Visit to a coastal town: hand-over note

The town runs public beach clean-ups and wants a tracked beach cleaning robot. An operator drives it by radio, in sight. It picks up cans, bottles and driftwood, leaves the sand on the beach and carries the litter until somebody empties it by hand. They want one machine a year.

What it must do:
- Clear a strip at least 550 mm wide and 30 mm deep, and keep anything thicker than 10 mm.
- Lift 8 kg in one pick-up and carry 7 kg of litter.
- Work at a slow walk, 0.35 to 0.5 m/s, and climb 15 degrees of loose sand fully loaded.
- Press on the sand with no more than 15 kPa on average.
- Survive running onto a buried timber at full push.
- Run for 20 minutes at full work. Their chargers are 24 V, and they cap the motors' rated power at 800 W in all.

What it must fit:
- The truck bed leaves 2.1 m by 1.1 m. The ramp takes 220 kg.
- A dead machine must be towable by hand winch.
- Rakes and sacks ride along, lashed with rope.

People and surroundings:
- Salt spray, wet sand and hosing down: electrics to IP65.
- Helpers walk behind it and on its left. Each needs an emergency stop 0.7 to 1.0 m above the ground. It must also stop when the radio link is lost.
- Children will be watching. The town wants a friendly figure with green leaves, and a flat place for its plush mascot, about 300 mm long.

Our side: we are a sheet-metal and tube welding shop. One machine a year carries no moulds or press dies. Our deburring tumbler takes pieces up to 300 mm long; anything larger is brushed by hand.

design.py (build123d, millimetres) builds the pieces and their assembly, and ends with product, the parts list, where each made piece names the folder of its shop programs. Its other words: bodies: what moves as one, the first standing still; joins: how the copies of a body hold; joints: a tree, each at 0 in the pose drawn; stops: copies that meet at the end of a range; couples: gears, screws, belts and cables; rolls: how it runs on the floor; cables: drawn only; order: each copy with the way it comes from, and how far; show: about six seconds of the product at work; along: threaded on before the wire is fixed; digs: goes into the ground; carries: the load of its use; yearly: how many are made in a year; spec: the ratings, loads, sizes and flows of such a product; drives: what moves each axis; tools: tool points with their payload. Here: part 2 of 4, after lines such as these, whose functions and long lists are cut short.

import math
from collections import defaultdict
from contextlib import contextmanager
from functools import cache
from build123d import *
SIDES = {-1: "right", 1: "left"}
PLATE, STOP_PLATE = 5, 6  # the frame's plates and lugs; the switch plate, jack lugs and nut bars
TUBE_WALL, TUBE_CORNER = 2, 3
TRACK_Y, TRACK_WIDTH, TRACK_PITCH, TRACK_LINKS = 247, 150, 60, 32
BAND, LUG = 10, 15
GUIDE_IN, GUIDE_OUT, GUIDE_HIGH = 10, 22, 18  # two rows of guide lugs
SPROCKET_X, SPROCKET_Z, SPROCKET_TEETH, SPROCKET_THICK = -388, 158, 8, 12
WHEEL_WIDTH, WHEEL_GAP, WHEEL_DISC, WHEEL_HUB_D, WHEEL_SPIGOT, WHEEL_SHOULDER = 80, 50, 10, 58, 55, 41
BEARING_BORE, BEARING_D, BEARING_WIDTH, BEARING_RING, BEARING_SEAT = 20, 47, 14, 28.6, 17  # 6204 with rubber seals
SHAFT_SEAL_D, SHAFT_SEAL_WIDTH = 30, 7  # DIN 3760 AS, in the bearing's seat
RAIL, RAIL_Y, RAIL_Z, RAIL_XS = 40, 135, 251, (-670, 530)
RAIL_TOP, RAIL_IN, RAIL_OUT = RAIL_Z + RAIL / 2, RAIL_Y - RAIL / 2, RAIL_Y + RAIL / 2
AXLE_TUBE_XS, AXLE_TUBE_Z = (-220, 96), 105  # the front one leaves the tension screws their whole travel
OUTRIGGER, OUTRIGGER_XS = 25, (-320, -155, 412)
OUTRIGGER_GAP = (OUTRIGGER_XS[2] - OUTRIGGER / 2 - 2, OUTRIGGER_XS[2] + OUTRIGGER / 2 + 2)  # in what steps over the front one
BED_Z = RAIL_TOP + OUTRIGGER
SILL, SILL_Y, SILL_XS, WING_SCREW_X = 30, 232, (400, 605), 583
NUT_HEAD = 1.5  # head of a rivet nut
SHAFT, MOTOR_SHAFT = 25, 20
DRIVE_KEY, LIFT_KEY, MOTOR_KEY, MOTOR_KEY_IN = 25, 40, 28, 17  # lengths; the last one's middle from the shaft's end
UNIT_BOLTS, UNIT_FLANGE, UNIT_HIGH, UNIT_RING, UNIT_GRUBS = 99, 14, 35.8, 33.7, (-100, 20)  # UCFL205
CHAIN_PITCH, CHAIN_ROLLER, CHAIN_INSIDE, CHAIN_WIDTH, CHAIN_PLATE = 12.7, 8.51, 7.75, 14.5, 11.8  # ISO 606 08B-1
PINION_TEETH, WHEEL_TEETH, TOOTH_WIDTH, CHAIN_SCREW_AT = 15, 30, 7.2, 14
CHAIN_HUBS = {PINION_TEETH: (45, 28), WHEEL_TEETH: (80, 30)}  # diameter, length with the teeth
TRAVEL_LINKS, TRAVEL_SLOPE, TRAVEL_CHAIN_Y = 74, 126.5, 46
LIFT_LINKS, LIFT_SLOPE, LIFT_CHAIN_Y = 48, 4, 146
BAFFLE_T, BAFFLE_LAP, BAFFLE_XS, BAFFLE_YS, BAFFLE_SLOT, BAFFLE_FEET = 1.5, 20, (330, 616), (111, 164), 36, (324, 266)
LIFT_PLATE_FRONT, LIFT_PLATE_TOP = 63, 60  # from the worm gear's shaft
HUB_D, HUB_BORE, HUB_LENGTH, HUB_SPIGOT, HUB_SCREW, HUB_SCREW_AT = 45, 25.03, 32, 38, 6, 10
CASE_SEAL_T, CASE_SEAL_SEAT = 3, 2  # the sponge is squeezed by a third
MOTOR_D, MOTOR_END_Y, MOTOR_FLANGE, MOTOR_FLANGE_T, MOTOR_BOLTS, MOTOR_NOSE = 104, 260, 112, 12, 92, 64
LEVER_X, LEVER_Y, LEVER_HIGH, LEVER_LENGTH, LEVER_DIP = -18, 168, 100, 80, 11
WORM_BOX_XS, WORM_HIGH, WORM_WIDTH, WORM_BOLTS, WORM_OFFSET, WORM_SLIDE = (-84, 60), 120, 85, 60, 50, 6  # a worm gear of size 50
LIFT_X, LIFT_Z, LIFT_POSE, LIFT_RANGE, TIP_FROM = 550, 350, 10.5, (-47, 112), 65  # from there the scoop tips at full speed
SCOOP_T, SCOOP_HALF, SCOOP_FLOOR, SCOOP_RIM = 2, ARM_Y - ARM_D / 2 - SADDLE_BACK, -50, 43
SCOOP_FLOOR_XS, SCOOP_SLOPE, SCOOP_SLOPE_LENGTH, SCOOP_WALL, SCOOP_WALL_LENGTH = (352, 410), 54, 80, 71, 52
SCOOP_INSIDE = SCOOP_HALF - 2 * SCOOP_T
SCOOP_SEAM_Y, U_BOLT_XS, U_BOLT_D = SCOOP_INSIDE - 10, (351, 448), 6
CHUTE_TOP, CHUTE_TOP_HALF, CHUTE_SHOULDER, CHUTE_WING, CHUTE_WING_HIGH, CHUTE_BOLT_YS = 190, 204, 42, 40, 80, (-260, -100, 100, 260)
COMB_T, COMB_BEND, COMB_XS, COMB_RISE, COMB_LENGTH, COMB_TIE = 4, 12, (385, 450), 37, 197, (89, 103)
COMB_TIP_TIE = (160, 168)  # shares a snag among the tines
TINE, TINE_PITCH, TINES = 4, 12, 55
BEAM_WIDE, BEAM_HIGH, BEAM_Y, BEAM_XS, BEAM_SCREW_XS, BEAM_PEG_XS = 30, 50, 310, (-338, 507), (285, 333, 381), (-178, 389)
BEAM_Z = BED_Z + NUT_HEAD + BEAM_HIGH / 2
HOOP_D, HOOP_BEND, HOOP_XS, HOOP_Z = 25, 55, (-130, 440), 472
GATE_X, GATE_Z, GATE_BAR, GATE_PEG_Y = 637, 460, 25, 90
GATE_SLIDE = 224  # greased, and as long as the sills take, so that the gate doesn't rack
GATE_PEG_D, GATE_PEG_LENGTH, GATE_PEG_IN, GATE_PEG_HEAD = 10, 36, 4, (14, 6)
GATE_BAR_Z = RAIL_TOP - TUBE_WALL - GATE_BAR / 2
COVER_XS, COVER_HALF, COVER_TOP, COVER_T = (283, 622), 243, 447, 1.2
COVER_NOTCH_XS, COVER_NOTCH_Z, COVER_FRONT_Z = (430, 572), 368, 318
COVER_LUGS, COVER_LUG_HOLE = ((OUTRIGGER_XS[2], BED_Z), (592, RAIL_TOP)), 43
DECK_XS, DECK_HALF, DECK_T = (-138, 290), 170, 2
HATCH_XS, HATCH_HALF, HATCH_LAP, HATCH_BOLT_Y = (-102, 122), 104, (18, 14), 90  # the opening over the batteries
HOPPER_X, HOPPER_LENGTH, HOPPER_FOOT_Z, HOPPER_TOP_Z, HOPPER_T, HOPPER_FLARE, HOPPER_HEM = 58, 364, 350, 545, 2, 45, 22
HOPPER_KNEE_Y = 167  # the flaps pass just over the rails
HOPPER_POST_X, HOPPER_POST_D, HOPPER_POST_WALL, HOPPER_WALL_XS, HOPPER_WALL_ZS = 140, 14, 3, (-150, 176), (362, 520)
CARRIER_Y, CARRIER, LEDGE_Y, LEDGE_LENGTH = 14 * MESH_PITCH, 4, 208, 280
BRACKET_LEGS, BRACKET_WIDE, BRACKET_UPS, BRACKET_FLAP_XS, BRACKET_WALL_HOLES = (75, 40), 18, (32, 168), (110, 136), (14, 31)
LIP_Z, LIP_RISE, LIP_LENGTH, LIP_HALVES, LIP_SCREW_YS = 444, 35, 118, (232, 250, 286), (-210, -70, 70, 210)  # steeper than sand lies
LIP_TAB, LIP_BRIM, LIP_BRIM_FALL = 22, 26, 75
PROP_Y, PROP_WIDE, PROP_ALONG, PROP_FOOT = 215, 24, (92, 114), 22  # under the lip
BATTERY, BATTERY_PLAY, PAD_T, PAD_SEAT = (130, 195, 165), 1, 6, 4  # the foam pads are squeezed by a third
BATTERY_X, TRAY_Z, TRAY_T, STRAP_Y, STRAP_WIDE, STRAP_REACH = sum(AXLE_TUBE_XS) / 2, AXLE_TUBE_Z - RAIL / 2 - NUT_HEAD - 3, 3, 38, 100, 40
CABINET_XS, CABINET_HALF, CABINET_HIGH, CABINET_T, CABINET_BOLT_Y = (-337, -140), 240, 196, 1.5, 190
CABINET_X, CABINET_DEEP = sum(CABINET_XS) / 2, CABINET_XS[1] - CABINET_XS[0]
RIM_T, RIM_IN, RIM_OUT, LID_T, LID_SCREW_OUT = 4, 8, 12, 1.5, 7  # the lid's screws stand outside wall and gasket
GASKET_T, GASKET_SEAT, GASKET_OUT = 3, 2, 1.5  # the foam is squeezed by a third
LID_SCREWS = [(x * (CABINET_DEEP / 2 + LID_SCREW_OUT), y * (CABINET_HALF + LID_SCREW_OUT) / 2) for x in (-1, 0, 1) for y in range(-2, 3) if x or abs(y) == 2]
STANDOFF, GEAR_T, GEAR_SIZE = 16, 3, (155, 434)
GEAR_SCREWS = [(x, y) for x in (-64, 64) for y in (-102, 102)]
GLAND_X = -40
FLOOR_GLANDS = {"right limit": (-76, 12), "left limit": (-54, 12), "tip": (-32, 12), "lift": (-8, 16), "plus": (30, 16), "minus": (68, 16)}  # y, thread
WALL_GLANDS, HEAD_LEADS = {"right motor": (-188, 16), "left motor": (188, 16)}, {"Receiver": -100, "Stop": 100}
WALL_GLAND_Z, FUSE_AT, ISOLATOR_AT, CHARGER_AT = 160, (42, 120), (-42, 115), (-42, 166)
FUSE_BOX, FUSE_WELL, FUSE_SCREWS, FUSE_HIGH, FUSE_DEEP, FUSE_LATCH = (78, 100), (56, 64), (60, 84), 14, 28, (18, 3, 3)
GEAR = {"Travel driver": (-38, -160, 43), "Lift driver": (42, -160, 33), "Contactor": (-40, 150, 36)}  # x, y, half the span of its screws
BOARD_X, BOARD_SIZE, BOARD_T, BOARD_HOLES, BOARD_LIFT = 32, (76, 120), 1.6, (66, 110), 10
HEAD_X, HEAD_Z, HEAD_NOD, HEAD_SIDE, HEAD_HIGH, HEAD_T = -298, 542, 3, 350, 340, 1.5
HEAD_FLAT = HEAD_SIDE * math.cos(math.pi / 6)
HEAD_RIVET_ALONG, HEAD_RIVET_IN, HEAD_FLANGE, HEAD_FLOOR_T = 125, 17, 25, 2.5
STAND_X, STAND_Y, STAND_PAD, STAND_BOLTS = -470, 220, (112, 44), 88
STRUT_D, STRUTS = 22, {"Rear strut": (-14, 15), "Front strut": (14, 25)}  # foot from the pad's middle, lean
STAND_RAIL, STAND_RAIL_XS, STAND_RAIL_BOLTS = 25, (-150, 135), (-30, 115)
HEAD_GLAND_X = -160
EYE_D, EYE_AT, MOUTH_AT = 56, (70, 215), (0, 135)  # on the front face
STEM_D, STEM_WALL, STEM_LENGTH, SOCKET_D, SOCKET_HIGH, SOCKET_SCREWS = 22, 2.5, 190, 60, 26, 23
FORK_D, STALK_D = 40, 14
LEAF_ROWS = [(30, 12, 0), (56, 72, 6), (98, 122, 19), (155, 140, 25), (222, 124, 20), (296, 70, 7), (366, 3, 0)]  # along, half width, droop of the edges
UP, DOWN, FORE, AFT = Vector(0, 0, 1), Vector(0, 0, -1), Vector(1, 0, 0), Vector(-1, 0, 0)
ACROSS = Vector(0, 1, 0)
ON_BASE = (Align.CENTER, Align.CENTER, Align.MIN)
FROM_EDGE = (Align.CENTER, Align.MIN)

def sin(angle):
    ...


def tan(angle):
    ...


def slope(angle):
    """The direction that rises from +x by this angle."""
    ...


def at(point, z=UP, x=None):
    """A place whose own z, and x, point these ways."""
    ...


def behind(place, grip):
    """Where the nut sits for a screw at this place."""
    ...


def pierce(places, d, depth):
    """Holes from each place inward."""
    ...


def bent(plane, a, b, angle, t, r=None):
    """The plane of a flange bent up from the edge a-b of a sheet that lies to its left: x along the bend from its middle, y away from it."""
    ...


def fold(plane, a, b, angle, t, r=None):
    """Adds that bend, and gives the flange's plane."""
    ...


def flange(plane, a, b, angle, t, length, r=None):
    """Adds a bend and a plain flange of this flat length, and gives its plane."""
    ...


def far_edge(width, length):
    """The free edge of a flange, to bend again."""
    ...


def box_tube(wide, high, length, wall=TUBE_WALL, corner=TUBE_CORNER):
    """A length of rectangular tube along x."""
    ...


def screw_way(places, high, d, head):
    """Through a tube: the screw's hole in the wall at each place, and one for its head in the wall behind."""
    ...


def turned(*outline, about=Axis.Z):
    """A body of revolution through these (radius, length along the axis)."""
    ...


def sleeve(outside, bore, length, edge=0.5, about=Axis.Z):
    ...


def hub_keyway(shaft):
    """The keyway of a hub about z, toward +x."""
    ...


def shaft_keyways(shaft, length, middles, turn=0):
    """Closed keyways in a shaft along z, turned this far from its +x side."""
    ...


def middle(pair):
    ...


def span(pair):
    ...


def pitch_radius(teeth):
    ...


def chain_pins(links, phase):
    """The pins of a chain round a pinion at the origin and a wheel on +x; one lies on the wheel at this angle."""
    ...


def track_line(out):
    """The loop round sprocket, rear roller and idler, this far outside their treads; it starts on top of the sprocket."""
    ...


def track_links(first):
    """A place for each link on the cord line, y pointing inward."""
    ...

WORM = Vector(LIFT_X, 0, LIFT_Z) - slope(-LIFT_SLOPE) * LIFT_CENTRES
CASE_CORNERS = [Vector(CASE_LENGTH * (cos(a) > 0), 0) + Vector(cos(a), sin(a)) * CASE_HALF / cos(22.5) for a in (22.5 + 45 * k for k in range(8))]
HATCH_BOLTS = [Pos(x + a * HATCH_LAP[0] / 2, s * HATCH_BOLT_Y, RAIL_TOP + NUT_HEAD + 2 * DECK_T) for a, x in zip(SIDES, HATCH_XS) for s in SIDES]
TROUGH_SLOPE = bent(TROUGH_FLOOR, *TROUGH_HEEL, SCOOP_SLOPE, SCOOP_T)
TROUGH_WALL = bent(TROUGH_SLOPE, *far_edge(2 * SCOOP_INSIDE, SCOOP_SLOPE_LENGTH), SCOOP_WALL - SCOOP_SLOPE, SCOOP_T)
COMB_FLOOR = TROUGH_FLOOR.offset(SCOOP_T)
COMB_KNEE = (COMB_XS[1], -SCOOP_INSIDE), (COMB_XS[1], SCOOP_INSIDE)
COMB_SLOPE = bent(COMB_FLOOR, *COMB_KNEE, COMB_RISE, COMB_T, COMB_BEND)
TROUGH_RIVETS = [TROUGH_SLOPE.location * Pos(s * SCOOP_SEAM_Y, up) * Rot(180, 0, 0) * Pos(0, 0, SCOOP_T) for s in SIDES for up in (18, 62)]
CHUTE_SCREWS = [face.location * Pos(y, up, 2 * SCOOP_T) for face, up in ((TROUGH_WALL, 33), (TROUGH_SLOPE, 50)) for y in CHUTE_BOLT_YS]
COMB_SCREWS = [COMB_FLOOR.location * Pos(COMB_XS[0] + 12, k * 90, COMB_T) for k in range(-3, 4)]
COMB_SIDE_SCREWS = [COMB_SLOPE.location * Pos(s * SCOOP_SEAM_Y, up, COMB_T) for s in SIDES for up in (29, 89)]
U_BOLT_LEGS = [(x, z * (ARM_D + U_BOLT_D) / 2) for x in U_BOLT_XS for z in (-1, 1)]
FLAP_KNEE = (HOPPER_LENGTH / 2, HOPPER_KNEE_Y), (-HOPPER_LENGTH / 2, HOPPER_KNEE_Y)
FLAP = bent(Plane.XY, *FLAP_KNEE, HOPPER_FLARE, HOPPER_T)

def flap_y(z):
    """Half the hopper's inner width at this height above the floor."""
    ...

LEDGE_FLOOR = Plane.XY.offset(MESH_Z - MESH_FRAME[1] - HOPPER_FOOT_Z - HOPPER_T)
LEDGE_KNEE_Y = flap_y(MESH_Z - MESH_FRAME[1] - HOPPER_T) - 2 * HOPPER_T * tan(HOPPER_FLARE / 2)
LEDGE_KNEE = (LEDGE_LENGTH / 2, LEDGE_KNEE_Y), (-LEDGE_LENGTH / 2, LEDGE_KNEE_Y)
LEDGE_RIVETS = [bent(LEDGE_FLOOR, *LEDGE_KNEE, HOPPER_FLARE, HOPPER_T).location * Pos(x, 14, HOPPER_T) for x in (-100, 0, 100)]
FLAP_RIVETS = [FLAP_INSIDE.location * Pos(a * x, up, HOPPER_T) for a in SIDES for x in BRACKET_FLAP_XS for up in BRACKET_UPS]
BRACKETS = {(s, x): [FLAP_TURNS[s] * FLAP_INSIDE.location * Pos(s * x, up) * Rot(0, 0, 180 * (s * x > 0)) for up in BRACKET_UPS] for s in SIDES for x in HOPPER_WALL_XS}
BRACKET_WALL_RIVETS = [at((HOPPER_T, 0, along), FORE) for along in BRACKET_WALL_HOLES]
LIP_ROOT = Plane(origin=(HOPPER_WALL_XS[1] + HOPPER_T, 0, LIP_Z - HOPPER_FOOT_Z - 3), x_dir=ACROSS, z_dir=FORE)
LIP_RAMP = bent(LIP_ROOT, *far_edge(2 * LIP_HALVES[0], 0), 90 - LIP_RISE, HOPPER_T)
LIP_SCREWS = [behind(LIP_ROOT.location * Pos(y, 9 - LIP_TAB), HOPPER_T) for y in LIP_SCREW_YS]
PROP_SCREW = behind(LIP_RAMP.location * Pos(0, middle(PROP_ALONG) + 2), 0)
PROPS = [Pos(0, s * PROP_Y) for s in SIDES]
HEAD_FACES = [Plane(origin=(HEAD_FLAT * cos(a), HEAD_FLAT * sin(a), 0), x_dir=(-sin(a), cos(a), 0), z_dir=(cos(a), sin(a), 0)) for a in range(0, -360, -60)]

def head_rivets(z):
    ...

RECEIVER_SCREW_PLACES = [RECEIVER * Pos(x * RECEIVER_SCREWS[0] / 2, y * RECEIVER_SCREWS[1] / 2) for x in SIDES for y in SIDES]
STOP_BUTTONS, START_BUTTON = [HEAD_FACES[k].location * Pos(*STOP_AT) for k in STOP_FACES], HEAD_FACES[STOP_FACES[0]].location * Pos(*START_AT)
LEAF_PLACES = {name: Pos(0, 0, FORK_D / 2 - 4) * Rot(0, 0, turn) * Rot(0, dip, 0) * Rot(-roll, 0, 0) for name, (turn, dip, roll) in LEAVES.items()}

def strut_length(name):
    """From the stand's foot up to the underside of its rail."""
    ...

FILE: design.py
def make_scoop_chute():
    """The tall rear wall: its upper corners are folded in, to pour into the hopper, and its apron lines the trough as far as the comb, so that no edge faces the litter."""
    wall, foot, kink = TROUGH_WALL.offset(SCOOP_T), SCOOP_INSIDE - 5, SCOOP_WALL - SCOOP_SLOPE
    low, heel = SCOOP_T * tan(kink / 2), SCOOP_T * tan(SCOOP_SLOPE / 2)
    left = [(foot, CHUTE_SHOULDER), (CHUTE_TOP_HALF, CHUTE_TOP)]
    right = [(-x, y) for x, y in reversed(left)]
    half = math.dist(*left) / 2
    with BuildPart() as chute:
        with BuildSketch(wall):
            Polygon((-foot, low), (foot, low), *left, *right, align=None)
        extrude(amount=SCOOP_T)
        apron = flange(wall, (-foot, low), (foot, low), kink, SCOOP_T, SCOOP_SLOPE_LENGTH - low - heel)
        flange(apron, *far_edge(2 * foot, SCOOP_SLOPE_LENGTH - low - heel), SCOOP_SLOPE, SCOOP_T, COMB_XS[0] - 0.5 - SCOOP_FLOOR_XS[0] - heel)
        for edge, peak in ((left, -10), (right, 10)):
            with BuildSketch(fold(wall, *edge, CHUTE_WING, SCOOP_T)) as wing:
                Polygon((-half, 0), (half, 0), (half, 8), (peak, CHUTE_WING_HIGH), (-half, 8), align=None)
                fillet(wing.vertices().group_by(Axis.Y)[-1], 8)
            extrude(amount=SCOOP_T)
        pierce(CHUTE_SCREWS, 5.5, SCOOP_T)
        pierce(TROUGH_RIVETS, 4.2, 3 * SCOOP_T)
    return chute.part


def make_comb():
    slots = [(k + 0.5 - (TINES - 5) / 2) * TINE_PITCH for k in range(TINES - 5)]
    with BuildPart() as comb:
        with Locations((middle(COMB_XS), 0, SCOOP_FLOOR + SCOOP_T)):
            Box(span(COMB_XS), 2 * SCOOP_INSIDE, COMB_T, align=ON_BASE)
        flange(COMB_FLOOR, *COMB_KNEE, COMB_RISE, COMB_T, COMB_TIE[1], COMB_BEND)
        with BuildSketch(COMB_SLOPE):
            with GridLocations(TINE_PITCH, 0, TINES, 1):
                Polygon((-TINE / 2, COMB_TIE[1]), (TINE / 2, COMB_TIE[1]), (TINE / 2, COMB_LENGTH - 6), (1, COMB_LENGTH), (-1, COMB_LENGTH), (-TINE / 2, COMB_LENGTH - 6), align=None)
            with Locations((0, middle(COMB_TIP_TIE))):
                Rectangle((TINES - 1) * TINE_PITCH, span(COMB_TIP_TIE))
        extrude(amount=COMB_T)
        with BuildSketch(COMB_FLOOR):
            with Locations(*[(SCOOP_FLOOR_XS[1] + 2, y) for y in slots]):
                Rectangle(span(COMB_XS), TINE_PITCH - TINE, align=(Align.MIN, Align.CENTER))
        extrude(amount=4 * COMB_T, mode=Mode.SUBTRACT)
        with BuildSketch(COMB_SLOPE):
            with Locations(*[(y, 0) for y in slots]):
                Rectangle(TINE_PITCH - TINE, COMB_TIE[0], align=FROM_EDGE)
        extrude(amount=COMB_T, mode=Mode.SUBTRACT)
        pierce(COMB_SCREWS, 6.6, COMB_T)
        pierce(COMB_SIDE_SCREWS, 5.5, COMB_T)
    return comb.part


def make_scoop_side_left():
    cheek = Plane.XZ.offset(-SCOOP_HALF)
    rear = lambda up: tuple(cheek.to_local_coords(TROUGH_SLOPE.from_local_coords((0, up, SCOOP_T))))[:2]
    front = lambda up: tuple(cheek.to_local_coords(COMB_SLOPE.from_local_coords((0, up, SCOOP_T))))[:2]
    top, nose = rear((SCOOP_RIM - rear(0)[1]) / sin(SCOOP_SLOPE)), front(COMB_TIE[1])
    with BuildPart() as side:
        with BuildSketch(cheek):
            Polygon(top, rear(0), front(0), nose, (nose[0] - 18, SCOOP_RIM), align=None)
            with Locations(*U_BOLT_LEGS, *[(middle(U_BOLT_XS), z) for _, z in U_BOLT_LEGS[:2]]):  # the middle pair is spare
                Circle(3.3, mode=Mode.SUBTRACT)
        extrude(amount=SCOOP_T)
        flange(cheek, rear(74), rear(6), 90, SCOOP_T, 20)
        flange(cheek, front(15), front(COMB_TIE[1] - 2), 90, SCOOP_T, 20)
        pierce(TROUGH_RIVETS, 4.2, SCOOP_T)
        pierce(COMB_SIDE_SCREWS, 5.5, COMB_T + SCOOP_T)
    return side.part


def make_scoop_side_right():
    with BuildPart() as side:
        add(mirror(make_scoop_side_left(), about=Plane.XZ, mode=Mode.PRIVATE))
    return side.part


# ---------------------------------------------------------------- bed, gate and cover
def make_side_beam():
    local = lambda x: x - middle(BEAM_XS)
    with BuildPart() as beam:
        box_tube(BEAM_WIDE, BEAM_HIGH, span(BEAM_XS))
        screw_way([Pos(local(x), 0, BEAM_HIGH / 2) for x in HOOP_XS], BEAM_HIGH, 9, 14)
        pierce([at((local(x), 0, -BEAM_HIGH / 2), DOWN) for x in OUTRIGGER_XS], 11, TUBE_WALL)  # M8 rivet nuts
        pierce([at((local(x), 0, -BEAM_HIGH / 2), DOWN) for x in BEAM_PEG_XS], GATE_PEG_D + 0.2, TUBE_WALL)
        pierce([at((local(x), BEAM_WIDE / 2, 12), ACROSS) for x in BEAM_SCREW_XS], 3.3, BEAM_WIDE)
    return beam.part


def hoop(wide, high):
    """A tube bent twice, with its feet on z = 0."""
    with BuildLine(Plane.XZ) as path:
        FilletPolyline((-wide / 2, 0), (-wide / 2, high), (wide / 2, high), (wide / 2, 0), radius=HOOP_BEND)
    with BuildSketch(Plane(origin=(-wide / 2, 0, 0))) as section:
        Circle(HOOP_D / 2)
        Circle(HOOP_D / 2 - TUBE_WALL, mode=Mode.SUBTRACT)
    sweep(section.sketch, path.line)


def make_side_rail():
    with BuildPart() as rail:
        hoop(span(HOOP_XS), HOOP_Z - BEAM_Z - BEAM_HIGH / 2)
    return rail.part


def make_gate_hoop():
    high = GATE_Z - GATE_BAR_Z - GATE_BAR / 2
    with BuildPart() as gate:
        hoop(2 * SILL_Y, high)
        pierce([at((s * GATE_PEG_Y, 0, high - HOOP_D / 2), DOWN) for s in SIDES], GATE_PEG_D + 0.2, 6)
    return gate.part


def make_gate_bar():
    with BuildPart() as bar:
        box_tube(GATE_BAR, GATE_BAR, 2 * SILL_Y + GATE_BAR + 10)
    return bar.part


def make_gate_slide():
    with BuildPart() as slide:
        box_tube(GATE_BAR, GATE_BAR, GATE_SLIDE)
    return slide.part


def make_gate_peg():
    """A rope peg, on the gate and under the side beams."""
    r, head, neck = GATE_PEG_D / 2, GATE_PEG_HEAD[0] / 2, GATE_PEG_LENGTH - GATE_PEG_HEAD[1]
    with BuildPart() as peg:
        turned((0, 0), (r - 0.5, 0), (r, 0.5), (r, neck), (head, neck + head - r), (head, GATE_PEG_LENGTH), (0, GATE_PEG_LENGTH))
    return peg.part


def make_front_cover():
    """Its top lies on z = 0, about its middle."""
    t, top = COVER_T, Plane.XY.offset(-COVER_T)
    x, y, side_high = span(COVER_XS) / 2 - 2 * t, COVER_HALF - 2 * t, COVER_TOP - BED_Z - 1 - 2 * t
    with BuildPart() as cover:
        with Locations(top):
            Box(2 * x, 2 * y, t, align=ON_BASE)
        for s, low in ((1, COVER_FRONT_Z), (-1, BED_Z + 1)):
            flange(top, (s * x, -s * y), (s * x, s * y), -90, t, COVER_TOP - low - 2 * t)
        for s in SIDES:
            with BuildSketch(fold(top, (s * x, s * y), (-s * x, s * y), -90, t)):
                Rectangle(2 * x + 2 * t - 0.4, side_high, align=FROM_EDGE)
                with Locations((s * (middle(COVER_NOTCH_XS) - middle(COVER_XS)), COVER_TOP - COVER_NOTCH_Z - 2 * t)):
                    RectangleRounded(span(COVER_NOTCH_XS), side_high, 4, align=FROM_EDGE, mode=Mode.SUBTRACT)
            extrude(amount=t)
            pierce([at((lug - middle(COVER_XS), s * COVER_HALF, foot + COVER_LUG_HOLE - COVER_TOP), ACROSS * s) for lug, foot in COVER_LUGS], 7, t)
    return cover.part


def baffle(foot, cut_xs, cut_top):
    """Adds a wall that hangs in the cover from z = 0, slotted for the lift shaft and cut away from below between two x; gives its plane."""
    t, x, bend_z = BAFFLE_T, span(BAFFLE_XS) / 2, COVER_TOP - COVER_T - 2 * BAFFLE_T
    with Locations((0, 2 * t, -t)):
        Box(2 * x, BAFFLE_LAP, t, align=(Align.CENTER, Align.MIN, Align.MIN))
    wall = fold(Plane.XY.offset(-t), (-x, 2 * t), (x, 2 * t), -90, t)
    with BuildSketch(wall) as outline:
        Rectangle(2 * x, bend_z - foot, align=FROM_EDGE)
        with Locations((middle(BAFFLE_XS) - LIFT_X, bend_z - LIFT_Z)):
            SlotCenterPoint((0, 60), (0, 0), BAFFLE_SLOT, mode=Mode.SUBTRACT)
        with Locations((middle(BAFFLE_XS) - middle(cut_xs), bend_z - cut_top)):
            RectangleRounded(span(cut_xs), cut_top - foot + 10, 4, align=FROM_EDGE, mode=Mode.SUBTRACT)
    extrude(outline.sketch, amount=t)
    return wall


def make_inner_baffle():
    """With the lift plate it closes the lift chain in on the inner side"""
    with BuildPart() as inner:
        baffle(BAFFLE_FEET[0], (COVER_XS[0], WORM.X + LIFT_PLATE_FRONT + 3), WORM.Z + LIFT_PLATE_TOP + 3)
    return inner.part


def make_outer_baffle():
    """Closes the lift chain in toward the left notch and from behind"""
    t, x = BAFFLE_T, span(BAFFLE_XS) / 2
    deep, wide = COVER_TOP - COVER_T - 2 * t - RAIL_TOP - 2, BAFFLE_YS[1] - RAIL_IN - 3 - t
    with BuildPart() as outer:
        wall = baffle(BAFFLE_FEET[1], (OUTRIGGER_GAP[0], COVER_XS[1]), BED_Z + 2)
        rear = flange(wall, (x, 0), (x, deep), 90, t, wide)
        flange(rear, (deep / 2, 2 * t), (deep / 2, wide), -90, t, BAFFLE_LAP)
    return outer.part


def make_deck():
    """Keeps the sand that falls through the hopper off the batteries; it is so narrow that the heap runs off its sides below the hopper's throat."""
    x = span(DECK_XS) / 2 - 2 * DECK_T
    with BuildPart() as deck:
        Box(2 * x, 2 * DECK_HALF, DECK_T, align=ON_BASE)
        for s in SIDES:
            flange(Plane.XY, (s * x, -s * DECK_HALF), (s * x, s * DECK_HALF), 90, DECK_T, 20)
        pierce([Pos(HOPPER_X + a * HOPPER_POST_X - middle(DECK_XS), s * RAIL_Y, DECK_T) for a in SIDES for s in SIDES], 6.6, DECK_T)
        with BuildSketch():
            with Locations((middle(HATCH_XS) - middle(DECK_XS), 0)):
                RectangleRounded(span(HATCH_XS), 2 * HATCH_HALF, 8)
            with Locations(*[(bolt.position.X - middle(DECK_XS), bolt.position.Y) for bolt in HATCH_BOLTS]):
                Circle(4.35)  # M6 clinch nuts
        extrude(amount=DECK_T, mode=Mode.SUBTRACT)
    return deck.part


def make_deck_hatch():
    """Opens the way to the poles, their fuse and the batteries, which come out one by one through the hopper"""
    with BuildPart() as hatch:
        with BuildSketch():
            RectangleRounded(span(HATCH_XS) + 2 * HATCH_LAP[0], 2 * (HATCH_HALF + HATCH_LAP[1]), 8)
            with GridLocations(span(HATCH_XS) + HATCH_LAP[0], 2 * HATCH_BOLT_Y, 2, 2):
                Circle(3.5, mode=Mode.SUBTRACT)
        extrude(amount=DECK_T)
    return hatch.part


# ---------------------------------------------------------------- hopper
def make_hopper_flap():
    length = (HOPPER_TOP_Z - HOPPER_FOOT_Z) / sin(HOPPER_FLARE) - 6
    with BuildPart() as flap:
        with Locations((0, RAIL_Y - 14)):
            Box(HOPPER_LENGTH, HOPPER_KNEE_Y - RAIL_Y + 14, HOPPER_T, align=(Align.CENTER, Align.MIN, Align.MIN))
        flange(Plane.XY, *FLAP_KNEE, HOPPER_FLARE, HOPPER_T, length)
        flange(FLAP, *far_edge(HOPPER_LENGTH, length), 180, HOPPER_T, HOPPER_HEM)
        pierce([Pos(s * HOPPER_POST_X, RAIL_Y, HOPPER_T) for s in SIDES], 6.6, HOPPER_T)
        pierce(LEDGE_RIVETS + FLAP_RIVETS, 4.2, 2 * HOPPER_T)
    return flap.part


def make_hopper_post():
    with BuildPart() as post:
        with BuildSketch():
            Circle(HOPPER_POST_D / 2)
            Circle(HOPPER_POST_D / 2 - HOPPER_POST_WALL, mode=Mode.SUBTRACT)
        extrude(amount=HOPPER_FOOT_Z - RAIL_TOP - NUT_HEAD - DECK_T)
    return post.part


def make_mesh_ledge():
    with BuildPart() as ledge:
        with Locations(LEDGE_FLOOR.location * Pos(0, LEDGE_Y)):
            Box(LEDGE_LENGTH, LEDGE_KNEE_Y - LEDGE_Y, HOPPER_T, align=(Align.CENTER, Align.MIN, Align.MIN))
        flange(LEDGE_FLOOR, *LEDGE_KNEE, HOPPER_FLARE, HOPPER_T, 23)
        pierce(LEDGE_RIVETS, 4.2, HOPPER_T)
    return ledge.part


def make_hopper_bracket():
    """Its outer corner lies on the y axis; of the three holes in its long leg, each wall's brackets use two."""
    t, holes = HOPPER_T, sorted({abs(wall) - x for wall in HOPPER_WALL_XS for x in BRACKET_FLAP_XS})
    with BuildPart() as bracket:
        with Locations((2 * t, 0)):
            Box(BRACKET_LEGS[0] - 2 * t, BRACKET_WIDE, t, align=(Align.MIN, Align.CENTER, Align.MIN))
        flange(Plane.XY, (2 * t, BRACKET_WIDE / 2), (2 * t, -BRACKET_WIDE / 2), 90, t, BRACKET_LEGS[1] - 2 * t)
        pierce([Pos(along, 0, t) for along in holes] + BRACKET_WALL_RIVETS, 4.2, t)
    return bracket.part


def wall_rivets(x):
    """From the outer face of the hopper's end wall that stands at this x."""
    return [behind(bracket * rivet, 2 * HOPPER_T) for s in SIDES for bracket in BRACKETS[s, x] for rivet in BRACKET_WALL_RIVETS]


def hopper_wall(x):
    """A clear end wall with its inner face at this x; the front one is notched for the lip."""
    (low, top), front = HOPPER_WALL_ZS, x > 0
    corners = [(flap_y(low) - 1, low), (flap_y(top - 6) - 1, top - 6), (flap_y(top - 6) - 7, top)]
    if front:
        corners += [(LIP_HALVES[0] + 4, top), (LIP_HALVES[0] - 4, LIP_Z - 1)]
    with BuildPart() as wall:
        with BuildSketch(Plane.YZ.offset(x if front else x - HOPPER_T)):
            Polygon(*[(y, z - HOPPER_FOOT_Z) for y, z in corners], *[(-y, z - HOPPER_FOOT_Z) for y, z in reversed(corners)], align=None)
        extrude(amount=HOPPER_T)
        pierce(wall_rivets(x), 4.2, HOPPER_T)
        if front:
            pierce(LIP_SCREWS, 5, HOPPER_T)
    return wall.part


def make_hopper_rear_wall():
    return hopper_wall(HOPPER_WALL_XS[0])


def make_hopper_front_wall():
    return hopper_wall(HOPPER_WALL_XS[1])


def make_hopper_lip():
    """A ramp that leads the litter over the cover's rear edge, stiffened by its brim; it unscrews to let the cover lift off."""
    bend, root, brim = LIP_HALVES
    with BuildPart() as lip:
        with Locations(LIP_ROOT):
            Box(2 * bend, LIP_TAB, HOPPER_T, align=(Align.CENTER, Align.MAX, Align.MIN))
        with BuildSketch(fold(LIP_ROOT, *far_edge(2 * bend, 0), 90 - LIP_RISE, HOPPER_T)):
            Polygon((-root, 0), (root, 0), (brim, LIP_LENGTH), (-brim, LIP_LENGTH), align=None)
        extrude(amount=HOPPER_T)
        with BuildSketch(fold(LIP_RAMP, *far_edge(2 * brim, LIP_LENGTH), LIP_RISE + LIP_BRIM_FALL, HOPPER_T)) as outline:
            Rectangle(2 * brim, LIP_BRIM, align=FROM_EDGE)
            fillet(outline.vertices().group_by(Axis.Y)[-1], 5)
        extrude(amount=HOPPER_T)
        pierce(LIP_SCREWS, 5.4, 2 * HOPPER_T)  # M4 clinch nuts
        pierce([prop * PROP_SCREW for prop in PROPS], 4.5, HOPPER_T)
    return lip.part


def make_lip_bracket():
    """Stands on the cover, and carries the lip's crest"""
    t, seat = HOPPER_T, LIP_RAMP.offset(HOPPER_T)
    with BuildPart() as bracket:
        with Locations(seat.location * Pos(0, middle(PROP_ALONG))):
            Box(PROP_WIDE, span(PROP_ALONG), t, align=ON_BASE)
        knee = far_edge(PROP_WIDE, PROP_ALONG[0])[::-1]
        high = bent(seat, *knee, 90 - LIP_RISE, t).origin.Z + HOPPER_FOOT_Z - COVER_TOP - 2 * t
        leg = flange(seat, *knee, 90 - LIP_RISE, t, high)
        flange(leg, *far_edge(PROP_WIDE, high), -90, t, PROP_FOOT)
        pierce([PROP_SCREW], 5.4, 2 * t)  # M4 clinch nut
    return bracket.part


# ---------------------------------------------------------------- batteries and cabinet
def make_battery_tray():
    """Bolted under the axle tubes, where it stays; the rear battery slides forward on it to the hatch."""
    t, x, y = TRAY_T, span(AXLE_TUBE_XS) / 2 - RAIL / 2 - 1, BATTERY[1] / 2 + BATTERY_PLAY - TRAY_T
    with BuildPart() as tray:
        with BuildSketch():
            Rectangle(2 * x, 2 * y)
            RectangleRounded(span(AXLE_TUBE_XS) + RAIL - 6, 2 * y - 20, 5)
        extrude(amount=t)
        for s in SIDES:
            flange(Plane.XY, (s * x, s * y), (-s * x, s * y), 90, t, 36)
        pierce([Pos(a * span(AXLE_TUBE_XS) / 2, s * STRAP_Y, t) for a in SIDES for s in SIDES], 6.6, t)
        pierce([Pos(a * 65, s * 60, t) for a in SIDES for s in SIDES], 20, t)  # drains
    return tray.part


def make_battery_strap():
    """Stands on an axle tube and clamps the end of one battery; its crown's underside lies on z = 0, and x runs from the tray's middle."""
    t, x = TRAY_T, BATTERY[0] + BATTERY_PLAY - TRAY_T
    leg = BATTERY[2] + PAD_SEAT - RAIL - 2 * NUT_HEAD - 3 * t
    with BuildPart() as strap:
        with Locations((x - STRAP_REACH / 2, 0)):
            Box(STRAP_REACH, STRAP_WIDE, t, align=ON_BASE)
        side = flange(Plane.XY, (x, -STRAP_WIDE / 2), (x, STRAP_WIDE / 2), -90, t, leg)
        flange(side, *far_edge(STRAP_WIDE, leg), 90, t, 35)
        with BuildSketch(side):
            with Locations((0, leg / 2)):
                RectangleRounded(STRAP_WIDE - 44, leg - 30, 8)
        extrude(amount=t, mode=Mode.SUBTRACT)
        pierce([Pos(span(AXLE_TUBE_XS) / 2, s * STRAP_Y, -leg - 2 * t) for s in SIDES], 6.6, t)
    return strap.part


def make_battery_pad():
    with BuildPart() as pad:
        with BuildSketch():
            RectangleRounded(STRAP_REACH - 6, STRAP_WIDE - 2, 3)
        extrude(amount=PAD_T)
    return pad.part


def on_cabinet_side(spot):
    return at((spot[0], CABINET_HALF, spot[1]), ACROSS, FORE)


def on_cabinet_back(y):
    return at((-CABINET_DEEP / 2, y, WALL_GLAND_Z), AFT, UP)


CABINET_BOLTS = [Pos(x - CABINET_X, s * CABINET_BOLT_Y, CABINET_T) for x in OUTRIGGER_XS[:2] for s in SIDES]
FUSE_SCREW_PLACES = [on_cabinet_side(FUSE_AT) * Pos(x * FUSE_SCREWS[0] / 2, y * FUSE_SCREWS[1] / 2) for x in SIDES for y in SIDES]


def make_cabinet_wrap():
    """The front and both sides."""
    t, y = CABINET_T, CABINET_HALF - 2 * CABINET_T
    front = Plane(origin=(CABINET_DEEP / 2, 0, CABINET_HIGH / 2), x_dir=-ACROSS, z_dir=AFT)
    with BuildPart() as wrap:
        with Locations(front):
            Box(2 * y, CABINET_HIGH, t, align=ON_BASE)
        for s in SIDES:
            flange(front, (s * y, -s * CABINET_HIGH / 2), (s * y, s * CABINET_HIGH / 2), 90, t, CABINET_DEEP - 2 * t)
        pierce([on_cabinet_side(spot) for spot in (ISOLATOR_AT, CHARGER_AT)], 22.3, t)
        pierce(FUSE_SCREW_PLACES, 4.5, t)
        with BuildSketch(on_cabinet_side(FUSE_AT)):
            RectangleRounded(FUSE_WELL[0] + 1, FUSE_WELL[1] + 1, 4)
        extrude(amount=-t, mode=Mode.SUBTRACT)
    return wrap.part


def make_cabinet_floor():
    """The floor and the rear wall, welded into the wrap."""
    t, y = CABINET_T, CABINET_HALF - CABINET_T
    with BuildPart() as floor:
        with BuildSketch() as outline:
            with Locations((t / 2, 0)):
                Rectangle(CABINET_DEEP - 3 * t, 2 * y)
            fillet(outline.vertices().group_by(Axis.X)[-1], t)
        extrude(amount=t)
        flange(Plane.XY, (2 * t - CABINET_DEEP / 2, y), (2 * t - CABINET_DEEP / 2, -y), 90, t, CABINET_HIGH - 2 * t)
        pierce(CABINET_BOLTS, 6.6, t)  # closed by blind nuts, welded all round
        pierce([on_cabinet_back(y) for y in HEAD_LEADS.values()], 16.2, t)
        for spot, d in FLOOR_GLANDS.values():
            pierce([Pos(GLAND_X, spot, t)], d + 0.3, t)
        for spot, d in WALL_GLANDS.values():
            pierce([on_cabinet_back(spot)], d + 0.3, t)
    return floor.part


def cabinet_top(thickness, outer, inner=None, hole=None):
    """A plate or frame whose edges lie so far outside the cabinet's walls."""
    with BuildPart() as top:
        with BuildSketch():
            RectangleRounded(CABINET_DEEP + 2 * outer, 2 * (CABINET_HALF + outer), 4)
            if inner:
                RectangleRounded(CABINET_DEEP + 2 * inner, 2 * (CABINET_HALF + inner), 4, mode=Mode.SUBTRACT)
            if hole:
                with Locations(*LID_SCREWS):
                    Circle(hole / 2, mode=Mode.SUBTRACT)
        extrude(amount=thickness)
    return top.part


def make_cabinet_rim():
    return cabinet_top(RIM_T, RIM_OUT, -RIM_IN, 4)  # M4


def make_cabinet_gasket():
    return cabinet_top(GASKET_T, GASKET_OUT, -RIM_IN)


def make_lid_frame():
    """Lands on the rim outside the gasket, and so sets its squeeze."""
    return cabinet_top(GASKET_SEAT, RIM_OUT, GASKET_OUT + 1, 4.5)


def make_cabinet_lid():
    return cabinet_top(LID_T, RIM_OUT, hole=4.5)

def make_gear_plate():
    with BuildPart() as plate:
        with BuildSketch():
            RectangleRounded(*GEAR_SIZE, 4)
            with Locations((GLAND_X, 0)):
                RectangleRounded(36, 176, 8, mode=Mode.SUBTRACT)  # over the glands
            with Locations(*GEAR_SCREWS):
                Circle(2.25, mode=Mode.SUBTRACT)
            with Locations(*[(x, y + s * half) for x, y, half in GEAR.values() for s in SIDES]):
                Circle(2, mode=Mode.SUBTRACT)  # M4
            with Locations((BOARD_X, 0)), GridLocations(*BOARD_HOLES, 2, 2):
                Circle(1.5, mode=Mode.SUBTRACT)  # M3
        extrude(amount=GEAR_T)
    return plate.part


def make_control_board():
    with BuildPart() as board:
        with BuildSketch():
            Rectangle(*BOARD_SIZE)
            with GridLocations(*BOARD_HOLES, 2, 2):
                Circle(1.6, mode=Mode.SUBTRACT)
        extrude(amount=BOARD_T)
    return board.part


# ---------------------------------------------------------------- head
def head_wall(turn):
    """Three faces of the hexagon."""
    t, face = HEAD_T, HEAD_FACES[1 + turn // 60]
    sheet = Plane(origin=face.origin + UP * HEAD_HIGH / 2, x_dir=-face.x_dir, z_dir=-face.z_dir)
    half = HEAD_SIDE / 2 - 2 * t * tan(30)
    with BuildPart() as wall:
        with Locations(sheet):
            Box(2 * half, HEAD_HIGH, t, align=ON_BASE)
        for s in SIDES:
            flange(sheet, (s * half, -s * HEAD_HIGH / 2), (s * half, s * HEAD_HIGH / 2), 60, t, 2 * half + t * tan(30))
        pierce(head_rivets(HEAD_RIVET_IN), 4.2, t)
        pierce(head_rivets(HEAD_HIGH - HEAD_RIVET_IN), 4.5, t)  # the top is screwed on, to reach the receiver
        pierce(RECEIVER_SCREW_PLACES, 5.5, t)
        pierce([*STOP_BUTTONS, START_BUTTON], 22.3, t)
    return wall.part


def make_head_wall_right():
    return head_wall(0)


def make_head_wall_left():
    return head_wall(180)


def head_pan(t, hole):
    """A hexagon with six flanges that fit inside the walls."""
    flat = HEAD_FLAT - HEAD_T - 2 * t
    with BuildSketch() as hexagon:
        RegularPolygon(flat, 6, major_radius=False, rotation=30)
    extrude(hexagon.sketch, amount=t)
    for a in range(0, 360, 60):
        flange(Plane.XY, *[tuple(Vector(flat, s * (flat * tan(30) - 3)).rotate(Axis.Z, a))[:2] for s in SIDES], 90, t, HEAD_FLANGE)
    pierce(head_rivets(HEAD_RIVET_IN), hole, HEAD_T + t)


def make_head_floor():
    with BuildPart() as floor:
        head_pan(HEAD_FLOOR_T, 4.2)
        pierce([Pos(x, s * STAND_Y, HEAD_FLOOR_T) for x in STAND_RAIL_BOLTS for s in SIDES], 8.7, HEAD_FLOOR_T)  # M6 clinch nuts
        pierce([Pos(HEAD_GLAND_X, y, HEAD_FLOOR_T) for y in HEAD_LEADS.values()], 12.3, HEAD_FLOOR_T)
    return floor.part


def make_head_top():
    with BuildPart() as top:
        head_pan(HEAD_T, 5.4)  # M4 clinch nuts
        pierce([Rot(0, 0, a) * Pos(SOCKET_SCREWS, 0, HEAD_T) for a in (0, 120, 240)], 5.4, HEAD_T)  # M4 clinch nuts
        pierce([Pos(0, 0, HEAD_T)], 6.5, HEAD_T)  # the aerial stands in the stem
    return top.part


def make_eye():
    with BuildPart() as eye:
        Cylinder(EYE_D / 2, HEAD_T, align=ON_BASE)
    return eye.part


def make_mouth():
    with BuildPart() as mouth:
        with BuildSketch():
            with BuildLine():
                ThreePointArc((-60, 0), (0, -34), (60, 0))
                ThreePointArc((60, 0), (59, 8), (51, 7))
                ThreePointArc((51, 7), (0, -20), (-51, 7))
                ThreePointArc((-51, 7), (-59, 8), (-60, 0))
            make_face()
        extrude(amount=HEAD_T)
    return mouth.part


def strut(name):
    """Along z; cut level at its foot, and to the head's nod at its top."""
    lean, length = STRUTS[name][1], strut_length(name)
    with BuildPart() as tube:
        with BuildSketch(Plane.XY.offset(-STRUT_D)):
            Circle(STRUT_D / 2)
            Circle(STRUT_D / 2 - TUBE_WALL, mode=Mode.SUBTRACT)
        extrude(amount=length + 2 * STRUT_D)
        split(bisect_by=Plane(origin=(0, 0, 0), z_dir=slope(90 + lean)), keep=Keep.TOP)
        split(bisect_by=Plane(origin=(0, 0, length), z_dir=slope(90 + lean - HEAD_NOD)), keep=Keep.BOTTOM)
    return tube.part


def make_rear_strut():
    return strut("Rear strut")


def make_front_strut():
    return strut("Front strut")


def make_stand_rail():
    with BuildPart() as rail:
        box_tube(STAND_RAIL, STAND_RAIL, span(STAND_RAIL_XS))
        screw_way([Pos(x - middle(STAND_RAIL_XS), 0, STAND_RAIL / 2) for x in STAND_RAIL_BOLTS], STAND_RAIL, 6.6, 11)
    return rail.part


def make_stem_socket():
    r = STEM_D / 2 + 0.15
    with BuildPart() as socket:
        turned((7, 0), (SOCKET_D / 2, 0), (SOCKET_D / 2, 4), (r + 5, 4), (r + 3.5, SOCKET_HIGH), (r + 0.8, SOCKET_HIGH), (r, SOCKET_HIGH - 0.8), (r, 4), (7, 4))
        pierce([Rot(0, 0, a) * Pos(SOCKET_SCREWS, 0, 4) for a in (0, 120, 240)], 4.5, 4)
    return socket.part


def make_stem():
    with BuildPart() as stem:
        with BuildSketch():
            Circle(STEM_D / 2)
            Circle(STEM_D / 2 - STEM_WALL, mode=Mode.SUBTRACT)
        extrude(amount=STEM_LENGTH)
    return stem.part


def make_leaf_fork():
    """A bud that plugs the stem and takes both stalks."""
    plug = STEM_D / 2 - STEM_WALL - 0.15
    with BuildPart() as fork:
        with Locations((0, 0, FORK_D / 2 - 4)):
            Sphere(FORK_D / 2)
        split(bisect_by=Plane.XY)
        turned((0, 0), (plug, 0), (plug, -19), (plug - 1, -20), (0, -20))
        pierce([leaf * at((FORK_D / 2, 0, 0), FORE) for leaf in LEAF_PLACES.values()], STALK_D + 0.3, FORK_D / 2 - 5.5)
    return fork.part


def make_leaf(rib):
    with BuildPart() as leaf:
        for (along, half, droop), rise in zip(LEAF_ROWS, rib):
            with BuildSketch(Plane.YZ.offset(along)):
                with BuildLine():
                    ThreePointArc((-half, rise - droop + 1), (0, rise + 2), (half, rise - droop + 1))
                    Line((half, rise - droop + 1), (half, rise - droop - 1))
                    ThreePointArc((half, rise - droop - 1), (0, rise - 1.2 - droop / 8), (-half, rise - droop - 1))
                    Line((-half, rise - droop - 1), (-half, rise - droop + 1))
                make_face()
        loft()
        turned((0, 6), (STALK_D / 2, 6), (STALK_D / 2, 44), (STALK_D / 2 - 2, 60), (0, 60), about=Axis.X)
    return leaf.part


# ---------------------------------------------------------------- bought units
@cache
def make_track():
    """Rubber track 150 x 60 x 32, lying in the side view."""
    with BuildPart() as track:
        with BuildSketch():
            add(Face(track_line(BAND), [track_line(0)]))
            with Locations(*track_links(0)):
                Polygon((-11, -2), (-4, 0.1 - BAND / 2 - LUG), (4, 0.1 - BAND / 2 - LUG), (11, -2), align=None)
        extrude(amount=TRACK_WIDTH / 2, both=True)
        for z in (GUIDE_IN, -GUIDE_OUT):
            with BuildSketch(Plane.XY.offset(z)):
                with Locations(*track_links(0)):
                    Polygon((-15, 2), (15, 2), (5, BAND / 2 + GUIDE_HIGH), (-5, BAND / 2 + GUIDE_HIGH), align=None)
            extrude(amount=GUIDE_OUT - GUIDE_IN)
        with Locations(*track_links(0.5)):
            Box(28, 3 * BAND, SPROCKET_THICK + 4, mode=Mode.SUBTRACT)  # for the sprocket's teeth
    return track.part


def chain(links, phase):
    pins = chain_pins(links, phase)
    with BuildPart() as loop:
        with BuildSketch(mode=Mode.PRIVATE) as plates:
            with Locations(*pins):
                Circle(CHAIN_PLATE / 2)
            add(Face(Wire.make_polygon(pins).offset_2d(4.5, kind=Kind.INTERSECTION), [Wire.make_polygon(pins).offset_2d(-4.5, kind=Kind.INTERSECTION)]))
        for z in (CHAIN_INSIDE / 2, -CHAIN_WIDTH / 2):
            extrude(plates.sketch.moved(Pos(0, 0, z)), amount=(CHAIN_WIDTH - CHAIN_INSIDE) / 2, dir=UP)
        with Locations(*pins):
            Cylinder(CHAIN_ROLLER / 2, CHAIN_INSIDE)
    return loop.part


def make_travel_chain():
    return chain(TRAVEL_LINKS, 0)


def make_lift_chain():
    return chain(LIFT_LINKS, LIFT_POSE + LIFT_SLOPE)


def make_case_seal():
    with BuildPart() as strip:
        with BuildSketch():
            Polygon(*CASE_CORNERS, align=None)
            offset(amount=CASE_SEAL_T)
            Polygon(*CASE_CORNERS, align=None, mode=Mode.SUBTRACT)
        extrude(amount=PLATE)
    return strip.part


def sprocket_screws(r):
    """One over the keyway, and one a quarter turn on."""
    return [Rot(0, 0, a) * at((r, 0, CHAIN_SCREW_AT), FORE) for a in (0, 90)]


def chain_sprocket(teeth, bore):
    """Its teeth lie about z = 0, with a gap and the keyway on +x; the hub points along +z."""
    r, seat, tip = pitch_radius(teeth), 0.52 * CHAIN_ROLLER, 0.3 * CHAIN_ROLLER
    hub, length = CHAIN_HUBS[teeth]
    with BuildPart() as sprocket:
        with BuildSketch():
            Circle(r + tip)
            with PolarLocations(r, teeth):
                Circle(seat, mode=Mode.SUBTRACT)
                Polygon((-2, -0.88 * seat), (tip + 1, -1.33 * seat), (tip + 1, 1.33 * seat), (-2, 0.88 * seat), align=None, mode=Mode.SUBTRACT)
        extrude(amount=TOOTH_WIDTH / 2, both=True)
        Cylinder(hub / 2, length - TOOTH_WIDTH / 2, align=ON_BASE)
        Cylinder(bore / 2, 3 * length, mode=Mode.SUBTRACT)
        hub_keyway(bore)
        pierce(sprocket_screws(hub / 2), HUB_SCREW, (hub - bore) / 2)
    return sprocket.part


def make_chain_pinion():
    return chain_sprocket(PINION_TEETH, MOTOR_SHAFT)


def make_lift_pinion():
    return chain_sprocket(PINION_TEETH, SHAFT)


def make_chain_wheel():
    return chain_sprocket(WHEEL_TEETH, SHAFT)


def make_unit_housing():
    """UCFL205: its back lies on z = 0, its bolts on x."""
    with BuildPart() as housing:
        with BuildSketch():
            Circle(34)
            with GridLocations(UNIT_BOLTS, 0, 2, 1):
                Circle(15.5)
            make_hull()
        extrude(amount=UNIT_FLANGE)
        with Locations((0, 0, UNIT_FLANGE)):
            Cone(32, 31.3, 13, align=ON_BASE)
        with Locations(Pos(0, 0, 21.5) * Rot(0, 0, -50) * Rot(0, 90, 0)):  # grease nipple
            Cylinder(3.5, 38, align=ON_BASE)
            Cylinder(2.2, 42, align=ON_BASE)
        Cylinder(16.9, 60, mode=Mode.SUBTRACT)
        Cylinder(26, 15, mode=Mode.SUBTRACT)
        pierce([Pos(0, 0, 27)], 52, 2)
        pierce([Pos(s * UNIT_BOLTS / 2, 0, UNIT_FLANGE) for s in SIDES], 16, UNIT_FLANGE)
    return housing.part


def grub_places(r):
    return [Rot(0, 0, a) * at((r, 0, UNIT_HIGH - 5), FORE) for a in UNIT_GRUBS]


def make_unit_inner_ring():
    with BuildPart() as ring:
        sleeve(UNIT_RING, SHAFT, UNIT_HIGH - 1.7, 0.6, Axis((0, 0, 1.7), UP))
        pierce(grub_places(UNIT_RING / 2), HUB_SCREW, (UNIT_RING - SHAFT) / 2)
    return ring.part


def make_bearing_outer_ring():
    with BuildPart() as ring:
        sleeve(BEARING_D, BEARING_RING + 0.1, BEARING_WIDTH, 0.3)
        pierce([Pos(0, 0, BEARING_WIDTH), at((0, 0, 0), DOWN)], WHEEL_SHOULDER - 1, 0.1)  # the seals lie a little deep
    return ring.part


def make_bearing_inner_ring():
    with BuildPart() as ring:
        sleeve(BEARING_RING, BEARING_BORE, BEARING_WIDTH, 0.3)
    return ring.part


def make_shaft_seal():
    """Its air side lies on z = 0, with the dust lip before the main lip."""
    r, rim, w = SHAFT_SEAL_D / 2, BEARING_D / 2, SHAFT_SEAL_WIDTH
    with BuildPart() as seal:
        turned((r + 1.5, 0), (rim - 0.6, 0), (rim, 0.7), (rim, w - 0.7), (rim - 0.6, w), (rim - 2.2, w), (rim - 2.2, 2), (r + 2.2, 2), (r + 2.5, w - 1), (r + 1.6, w - 0.4),
               (r, w - 2), (r + 1.4, 2), (r, 0.7), (r, 0.3))
    return seal.part


MOTOR_NOSE_LENGTH, MOTOR_SHAFT_END = 36, RAIL_IN - TRAVEL_CHAIN_Y + 6
WORM_SHAFT_END = LIFT_CHAIN_Y + 6 - RAIL_IN + PLATE
POWER_THREAD, PLUG_REACH, POWER_PLUG_LENGTH, SWITCH_LENGTH = 23, 8, 36, 50
MOTOR_SOCKET = at((MOTOR_D / 2 + 5, 0, RAIL_IN - MOTOR_END_Y + 28), FORE)
WORM_SOCKET = at((-WORM_OFFSET - 38, 128, -WORM_WIDTH / 2), AFT)


def power_socket(place):
    """Adds a motor's keyed M23 socket, with its shoulder at this place."""
    with Locations(place):
        Cylinder(13.5, 12, align=(Align.CENTER, Align.CENTER, Align.MAX))
        Cylinder(POWER_THREAD / 2, PLUG_REACH, align=ON_BASE)


def make_travel_motor():
    """Its flange seats on z = 0 and its shaft points along +z."""
    length, back = MOTOR_END_Y - RAIL_IN, -MOTOR_FLANGE_T
    with BuildPart() as motor:
        with BuildSketch():
            RectangleRounded(MOTOR_FLANGE, MOTOR_FLANGE, 8)
        extrude(amount=back)
        turned((0, MOTOR_NOSE_LENGTH), (MOTOR_NOSE / 2 - 1, MOTOR_NOSE_LENGTH), (MOTOR_NOSE / 2, MOTOR_NOSE_LENGTH - 1), (MOTOR_NOSE / 2, back), (MOTOR_D / 2 - 3, back), (MOTOR_D / 2 - 3, -30),
               (MOTOR_D / 2, -30), (MOTOR_D / 2, 12 - length), (MOTOR_D / 2 - 1.5, 12 - length), (MOTOR_D / 2 - 1.5, 2 - length), (MOTOR_D / 2 - 3.5, -length), (0, -length))
        power_socket(MOTOR_SOCKET)
        pierce([Pos(0, 0, MOTOR_NOSE_LENGTH)], MOTOR_SHAFT + 0.1, 30)
        pierce([Pos(x * MOTOR_BOLTS / 2, y * MOTOR_BOLTS / 2) for x in SIDES for y in SIDES], 9, MOTOR_FLANGE_T)
    return motor.part


def make_freewheel_lever():
    """Stands on the travel motor, whose axis is y. Lifted into its detent, it uncouples the gearbox from motor and brake, for towing."""
    with BuildPart() as lever:
        with Locations((LEVER_X, 0, 0)):
            Cylinder(8, MOTOR_D / 2 + 16, align=ON_BASE)
            Cylinder(4.5, LEVER_HIGH + 4, align=ON_BASE)
        Cylinder(MOTOR_D / 2, 20, rotation=(90, 0, 0), mode=Mode.SUBTRACT)
        with BuildSketch(Pos(LEVER_X, 0, LEVER_HIGH) * Rot(0, -LEVER_DIP, 0)):
            SlotCenterPoint((7 - LEVER_LENGTH / 2, 0), (7, 0), 14)
        extrude(amount=2.5, both=True)
    return lever.part


def motor_shaft(d, key_length, start, end):
    with BuildPart() as shaft:
        turned((0, start), (d / 2, start), (d / 2, end - 1), (d / 2 - 1, end), (0, end))
        shaft_keyways(d, key_length, [end - MOTOR_KEY_IN])
    return shaft.part


def make_travel_motor_shaft():
    return motor_shaft(MOTOR_SHAFT, MOTOR_KEY, MOTOR_NOSE_LENGTH - 30, MOTOR_SHAFT_END)


def make_lift_motor():
    """The worm box seats on z = 0 and its shaft points along +z; planetary stage, motor and brake hang on +y."""
    foot = WORM_HIGH / 2
    with BuildPart() as motor:
        with BuildSketch():
            with Locations((middle(WORM_BOX_XS), 0)):
                RectangleRounded(span(WORM_BOX_XS), WORM_HIGH, 10)
        extrude(amount=-WORM_WIDTH)
        turned((0, foot), (40, foot), (40, foot + 8), (31, foot + 8), (31, foot + 48), (33, foot + 48), (33, foot + 152), (31, foot + 152), (31, foot + 182), (28, foot + 185), (0, foot + 185),
               about=Axis((-WORM_OFFSET, 0, -WORM_WIDTH / 2), ACROSS))
        turned((0, -WORM_WIDTH), (28, -WORM_WIDTH), (28, -WORM_WIDTH - 8), (0, -WORM_WIDTH - 8))  # the slip clutch's disc springs
        hexagon(36, -12, -WORM_WIDTH - 8)  # and their setting nut
        power_socket(WORM_SOCKET)
        pierce([Pos(0, 0, 0)], SHAFT + 0.1, 30)
        pierce([Pos(x * WORM_BOLTS / 2, y * WORM_BOLTS / 2) for x in SIDES for y in SIDES], 8, 14)
    return motor.part


def make_lift_motor_shaft():
    return motor_shaft(SHAFT, DRIVE_KEY, -30, WORM_SHAFT_END)


def cable_plug(thread, outside, length):
    """Its coupling nut starts on z = 0."""
    r = outside / 2
    with BuildPart() as plug:
        turned((thread / 2, 0), (r, 0), (r, 14), (r - 1, 14), (r - 1, length - 8), (0.6 * r, length), (0, length), (0, PLUG_REACH + 0.5), (thread / 2, PLUG_REACH + 0.5))
    return plug.part


def make_motor_plug():
    return cable_plug(POWER_THREAD, 28, POWER_PLUG_LENGTH)


def make_switch_plug():
    return cable_plug(12, 15, PLUG_LENGTH)


POLE_X, POLE_Y, POLE_HIGH, POLE_CAP, POLE_FUSE = 42, 76, 8, 24, 36


def make_battery():
    with BuildPart() as battery:
        with BuildSketch():
            RectangleRounded(*BATTERY[:2], 5)
        extrude(amount=BATTERY[2])
        fillet(battery.edges().filter_by(Plane.XY), 4)
        with Locations(*[(POLE_X, s * POLE_Y, BATTERY[2]) for s in SIDES]):
            Cylinder(8, POLE_HIGH, align=ON_BASE)
        pierce([Pos(POLE_X, s * POLE_Y, BATTERY[2] + POLE_HIGH) for s in SIDES], 6, 10)
    return battery.part


def pole_cap():
    """A lug and its M6 screw in a boot, seated on the pole's top at z = 0."""
    r = POLE_CAP / 2
    turned((0, -8), (3, -8), (3, 0), (8.5, 0), (8.5, 0.5 - POLE_HIGH), (r, 0.5 - POLE_HIGH), (r, 9), (r - 2, 11), (0, 11))


def make_pole_terminal():
    with BuildPart() as cap:
        pole_cap()
    return cap.part


def make_pole_fuse():
    with BuildPart() as fuse:
        pole_cap()
        with Locations((-POLE_FUSE, 0, -2)):
            Box(POLE_FUSE - 9, 18, 12, align=(Align.MIN, Align.CENTER, Align.MIN))
    return fuse.part


def electric_unit(name, wide, long, high):
    """A block on a foot with two screw holes."""
    half = GEAR[name][2]
    Box(wide, 2 * half + 12, 3, align=ON_BASE)
    with BuildSketch() as outline:
        RectangleRounded(wide, long, 3)
    extrude(outline.sketch, amount=high)
    pierce([Pos(0, s * half, 3) for s in SIDES], 4.5, 3)


TERMINALS = {  # x, y and height of each screw terminal or stud
    "Travel driver": {"plus": (0, 28, 36), "minus": (-26, 28, 36), "right": (0, -28, 36), "left": (26, -28, 36), "signal": (26, 28, 36), "link": (26, 0, 36)},
    "Lift driver": {"motor": (-15, 18, 32), "signal": (0, 18, 32), "plus": (15, 18, 32), "minus": (-15, -18, 32), "link": (15, -18, 32)},
    "Contactor": {"in": (-8, 18, 65), "out": (-8, -18, 65), "coil": (11, 0, 65)},
}
FUSE_STUDS = {"bus": (-17, -22), "lift": (-17, 0), "travel": (-17, 22), "control in": (1, -22), "control": (1, 22), "charge in": (18, -22), "charge": (18, 22)}


def terminals(name):
    for x, y, high in TERMINALS[name].values():
        with Locations((x, y)):
            Cylinder(5, high, align=ON_BASE)


def make_travel_driver():
    with BuildPart() as driver:
        electric_unit("Travel driver", 70, 74, 26)
        with Locations((-8, 0, 26)), GridLocations(7, 0, 7, 1):
            Box(4, 36, 20, mode=Mode.SUBTRACT)  # fins
        terminals("Travel driver")
    return driver.part


def make_lift_driver():
    with BuildPart() as driver:
        electric_unit("Lift driver", 50, 54, 22)
        with Locations((0, 0, 22)), GridLocations(7, 0, 6, 1):
            Box(4, 20, 16, mode=Mode.SUBTRACT)  # fins
        terminals("Lift driver")
    return driver.part


def make_contactor():
    with BuildPart() as contactor:
        electric_unit("Contactor", 38, 56, 55)
        terminals("Contactor")
    return contactor.part


FUSE_CATCHES = [(0, s * FUSE_BOX[1] / 2, FUSE_HIGH / 2) for s in SIDES]


def make_fuse_block():
    """Seats on z = 0 outside the cabinet's wall, with its studs behind it."""
    with BuildPart() as block:
        with BuildSketch():
            RectangleRounded(*FUSE_BOX, 5)
        extrude(amount=FUSE_HIGH)
        with BuildSketch():
            RectangleRounded(*FUSE_WELL, 4)
        extrude(amount=10 - FUSE_DEEP)
        with Locations(*FUSE_STUDS.values()):
            Cylinder(5, FUSE_DEEP, align=(Align.CENTER, Align.CENTER, Align.MAX))
        with Locations(*FUSE_CATCHES):
            Box(*FUSE_LATCH, mode=Mode.SUBTRACT)
        pierce([at((x * FUSE_SCREWS[0] / 2, y * FUSE_SCREWS[1] / 2, 0), DOWN) for x in SIDES for y in SIDES], 4, 8)
    return block.part


def make_fuse_block_lid():
    with BuildPart() as lid:
        with BuildSketch(Plane.XY.offset(FUSE_HIGH)):
            RectangleRounded(FUSE_BOX[0] - 4, FUSE_BOX[1] - 4, 4)
        extrude(amount=14)
        fillet(lid.edges().group_by(Axis.Z)[-1], 3)
        with Locations((0, 0, (FUSE_HIGH - FUSE_LATCH[2]) / 2)):
            Box(FUSE_LATCH[0], FUSE_BOX[1] + 2 * FUSE_LATCH[1], FUSE_HIGH + FUSE_LATCH[2], align=ON_BASE)  # thumb latches
        Box(*FUSE_BOX, FUSE_HIGH, align=ON_BASE, mode=Mode.SUBTRACT)
        with Locations(*FUSE_CATCHES):
            Box(*FUSE_LATCH)
    return lid.part


def make_fuse_block_seal():
    with BuildPart() as seal:
        with BuildSketch():
            RectangleRounded(*FUSE_BOX, 5)
            RectangleRounded(FUSE_WELL[0] + 1, FUSE_WELL[1] + 1, 4, mode=Mode.SUBTRACT)
            with GridLocations(*FUSE_SCREWS, 2, 2):
                Circle(2, mode=Mode.SUBTRACT)
        extrude(amount=-SEAL_T)
    return seal.part


def make_button_body():
    with BuildPart() as body:
        turned((0, 6), (9.2, 6), (9.2, 11), (13.5, 11), (14.75, 9.8), (14.75, 0), (11, 0), (11, -47), (0, -47))
    return body.part
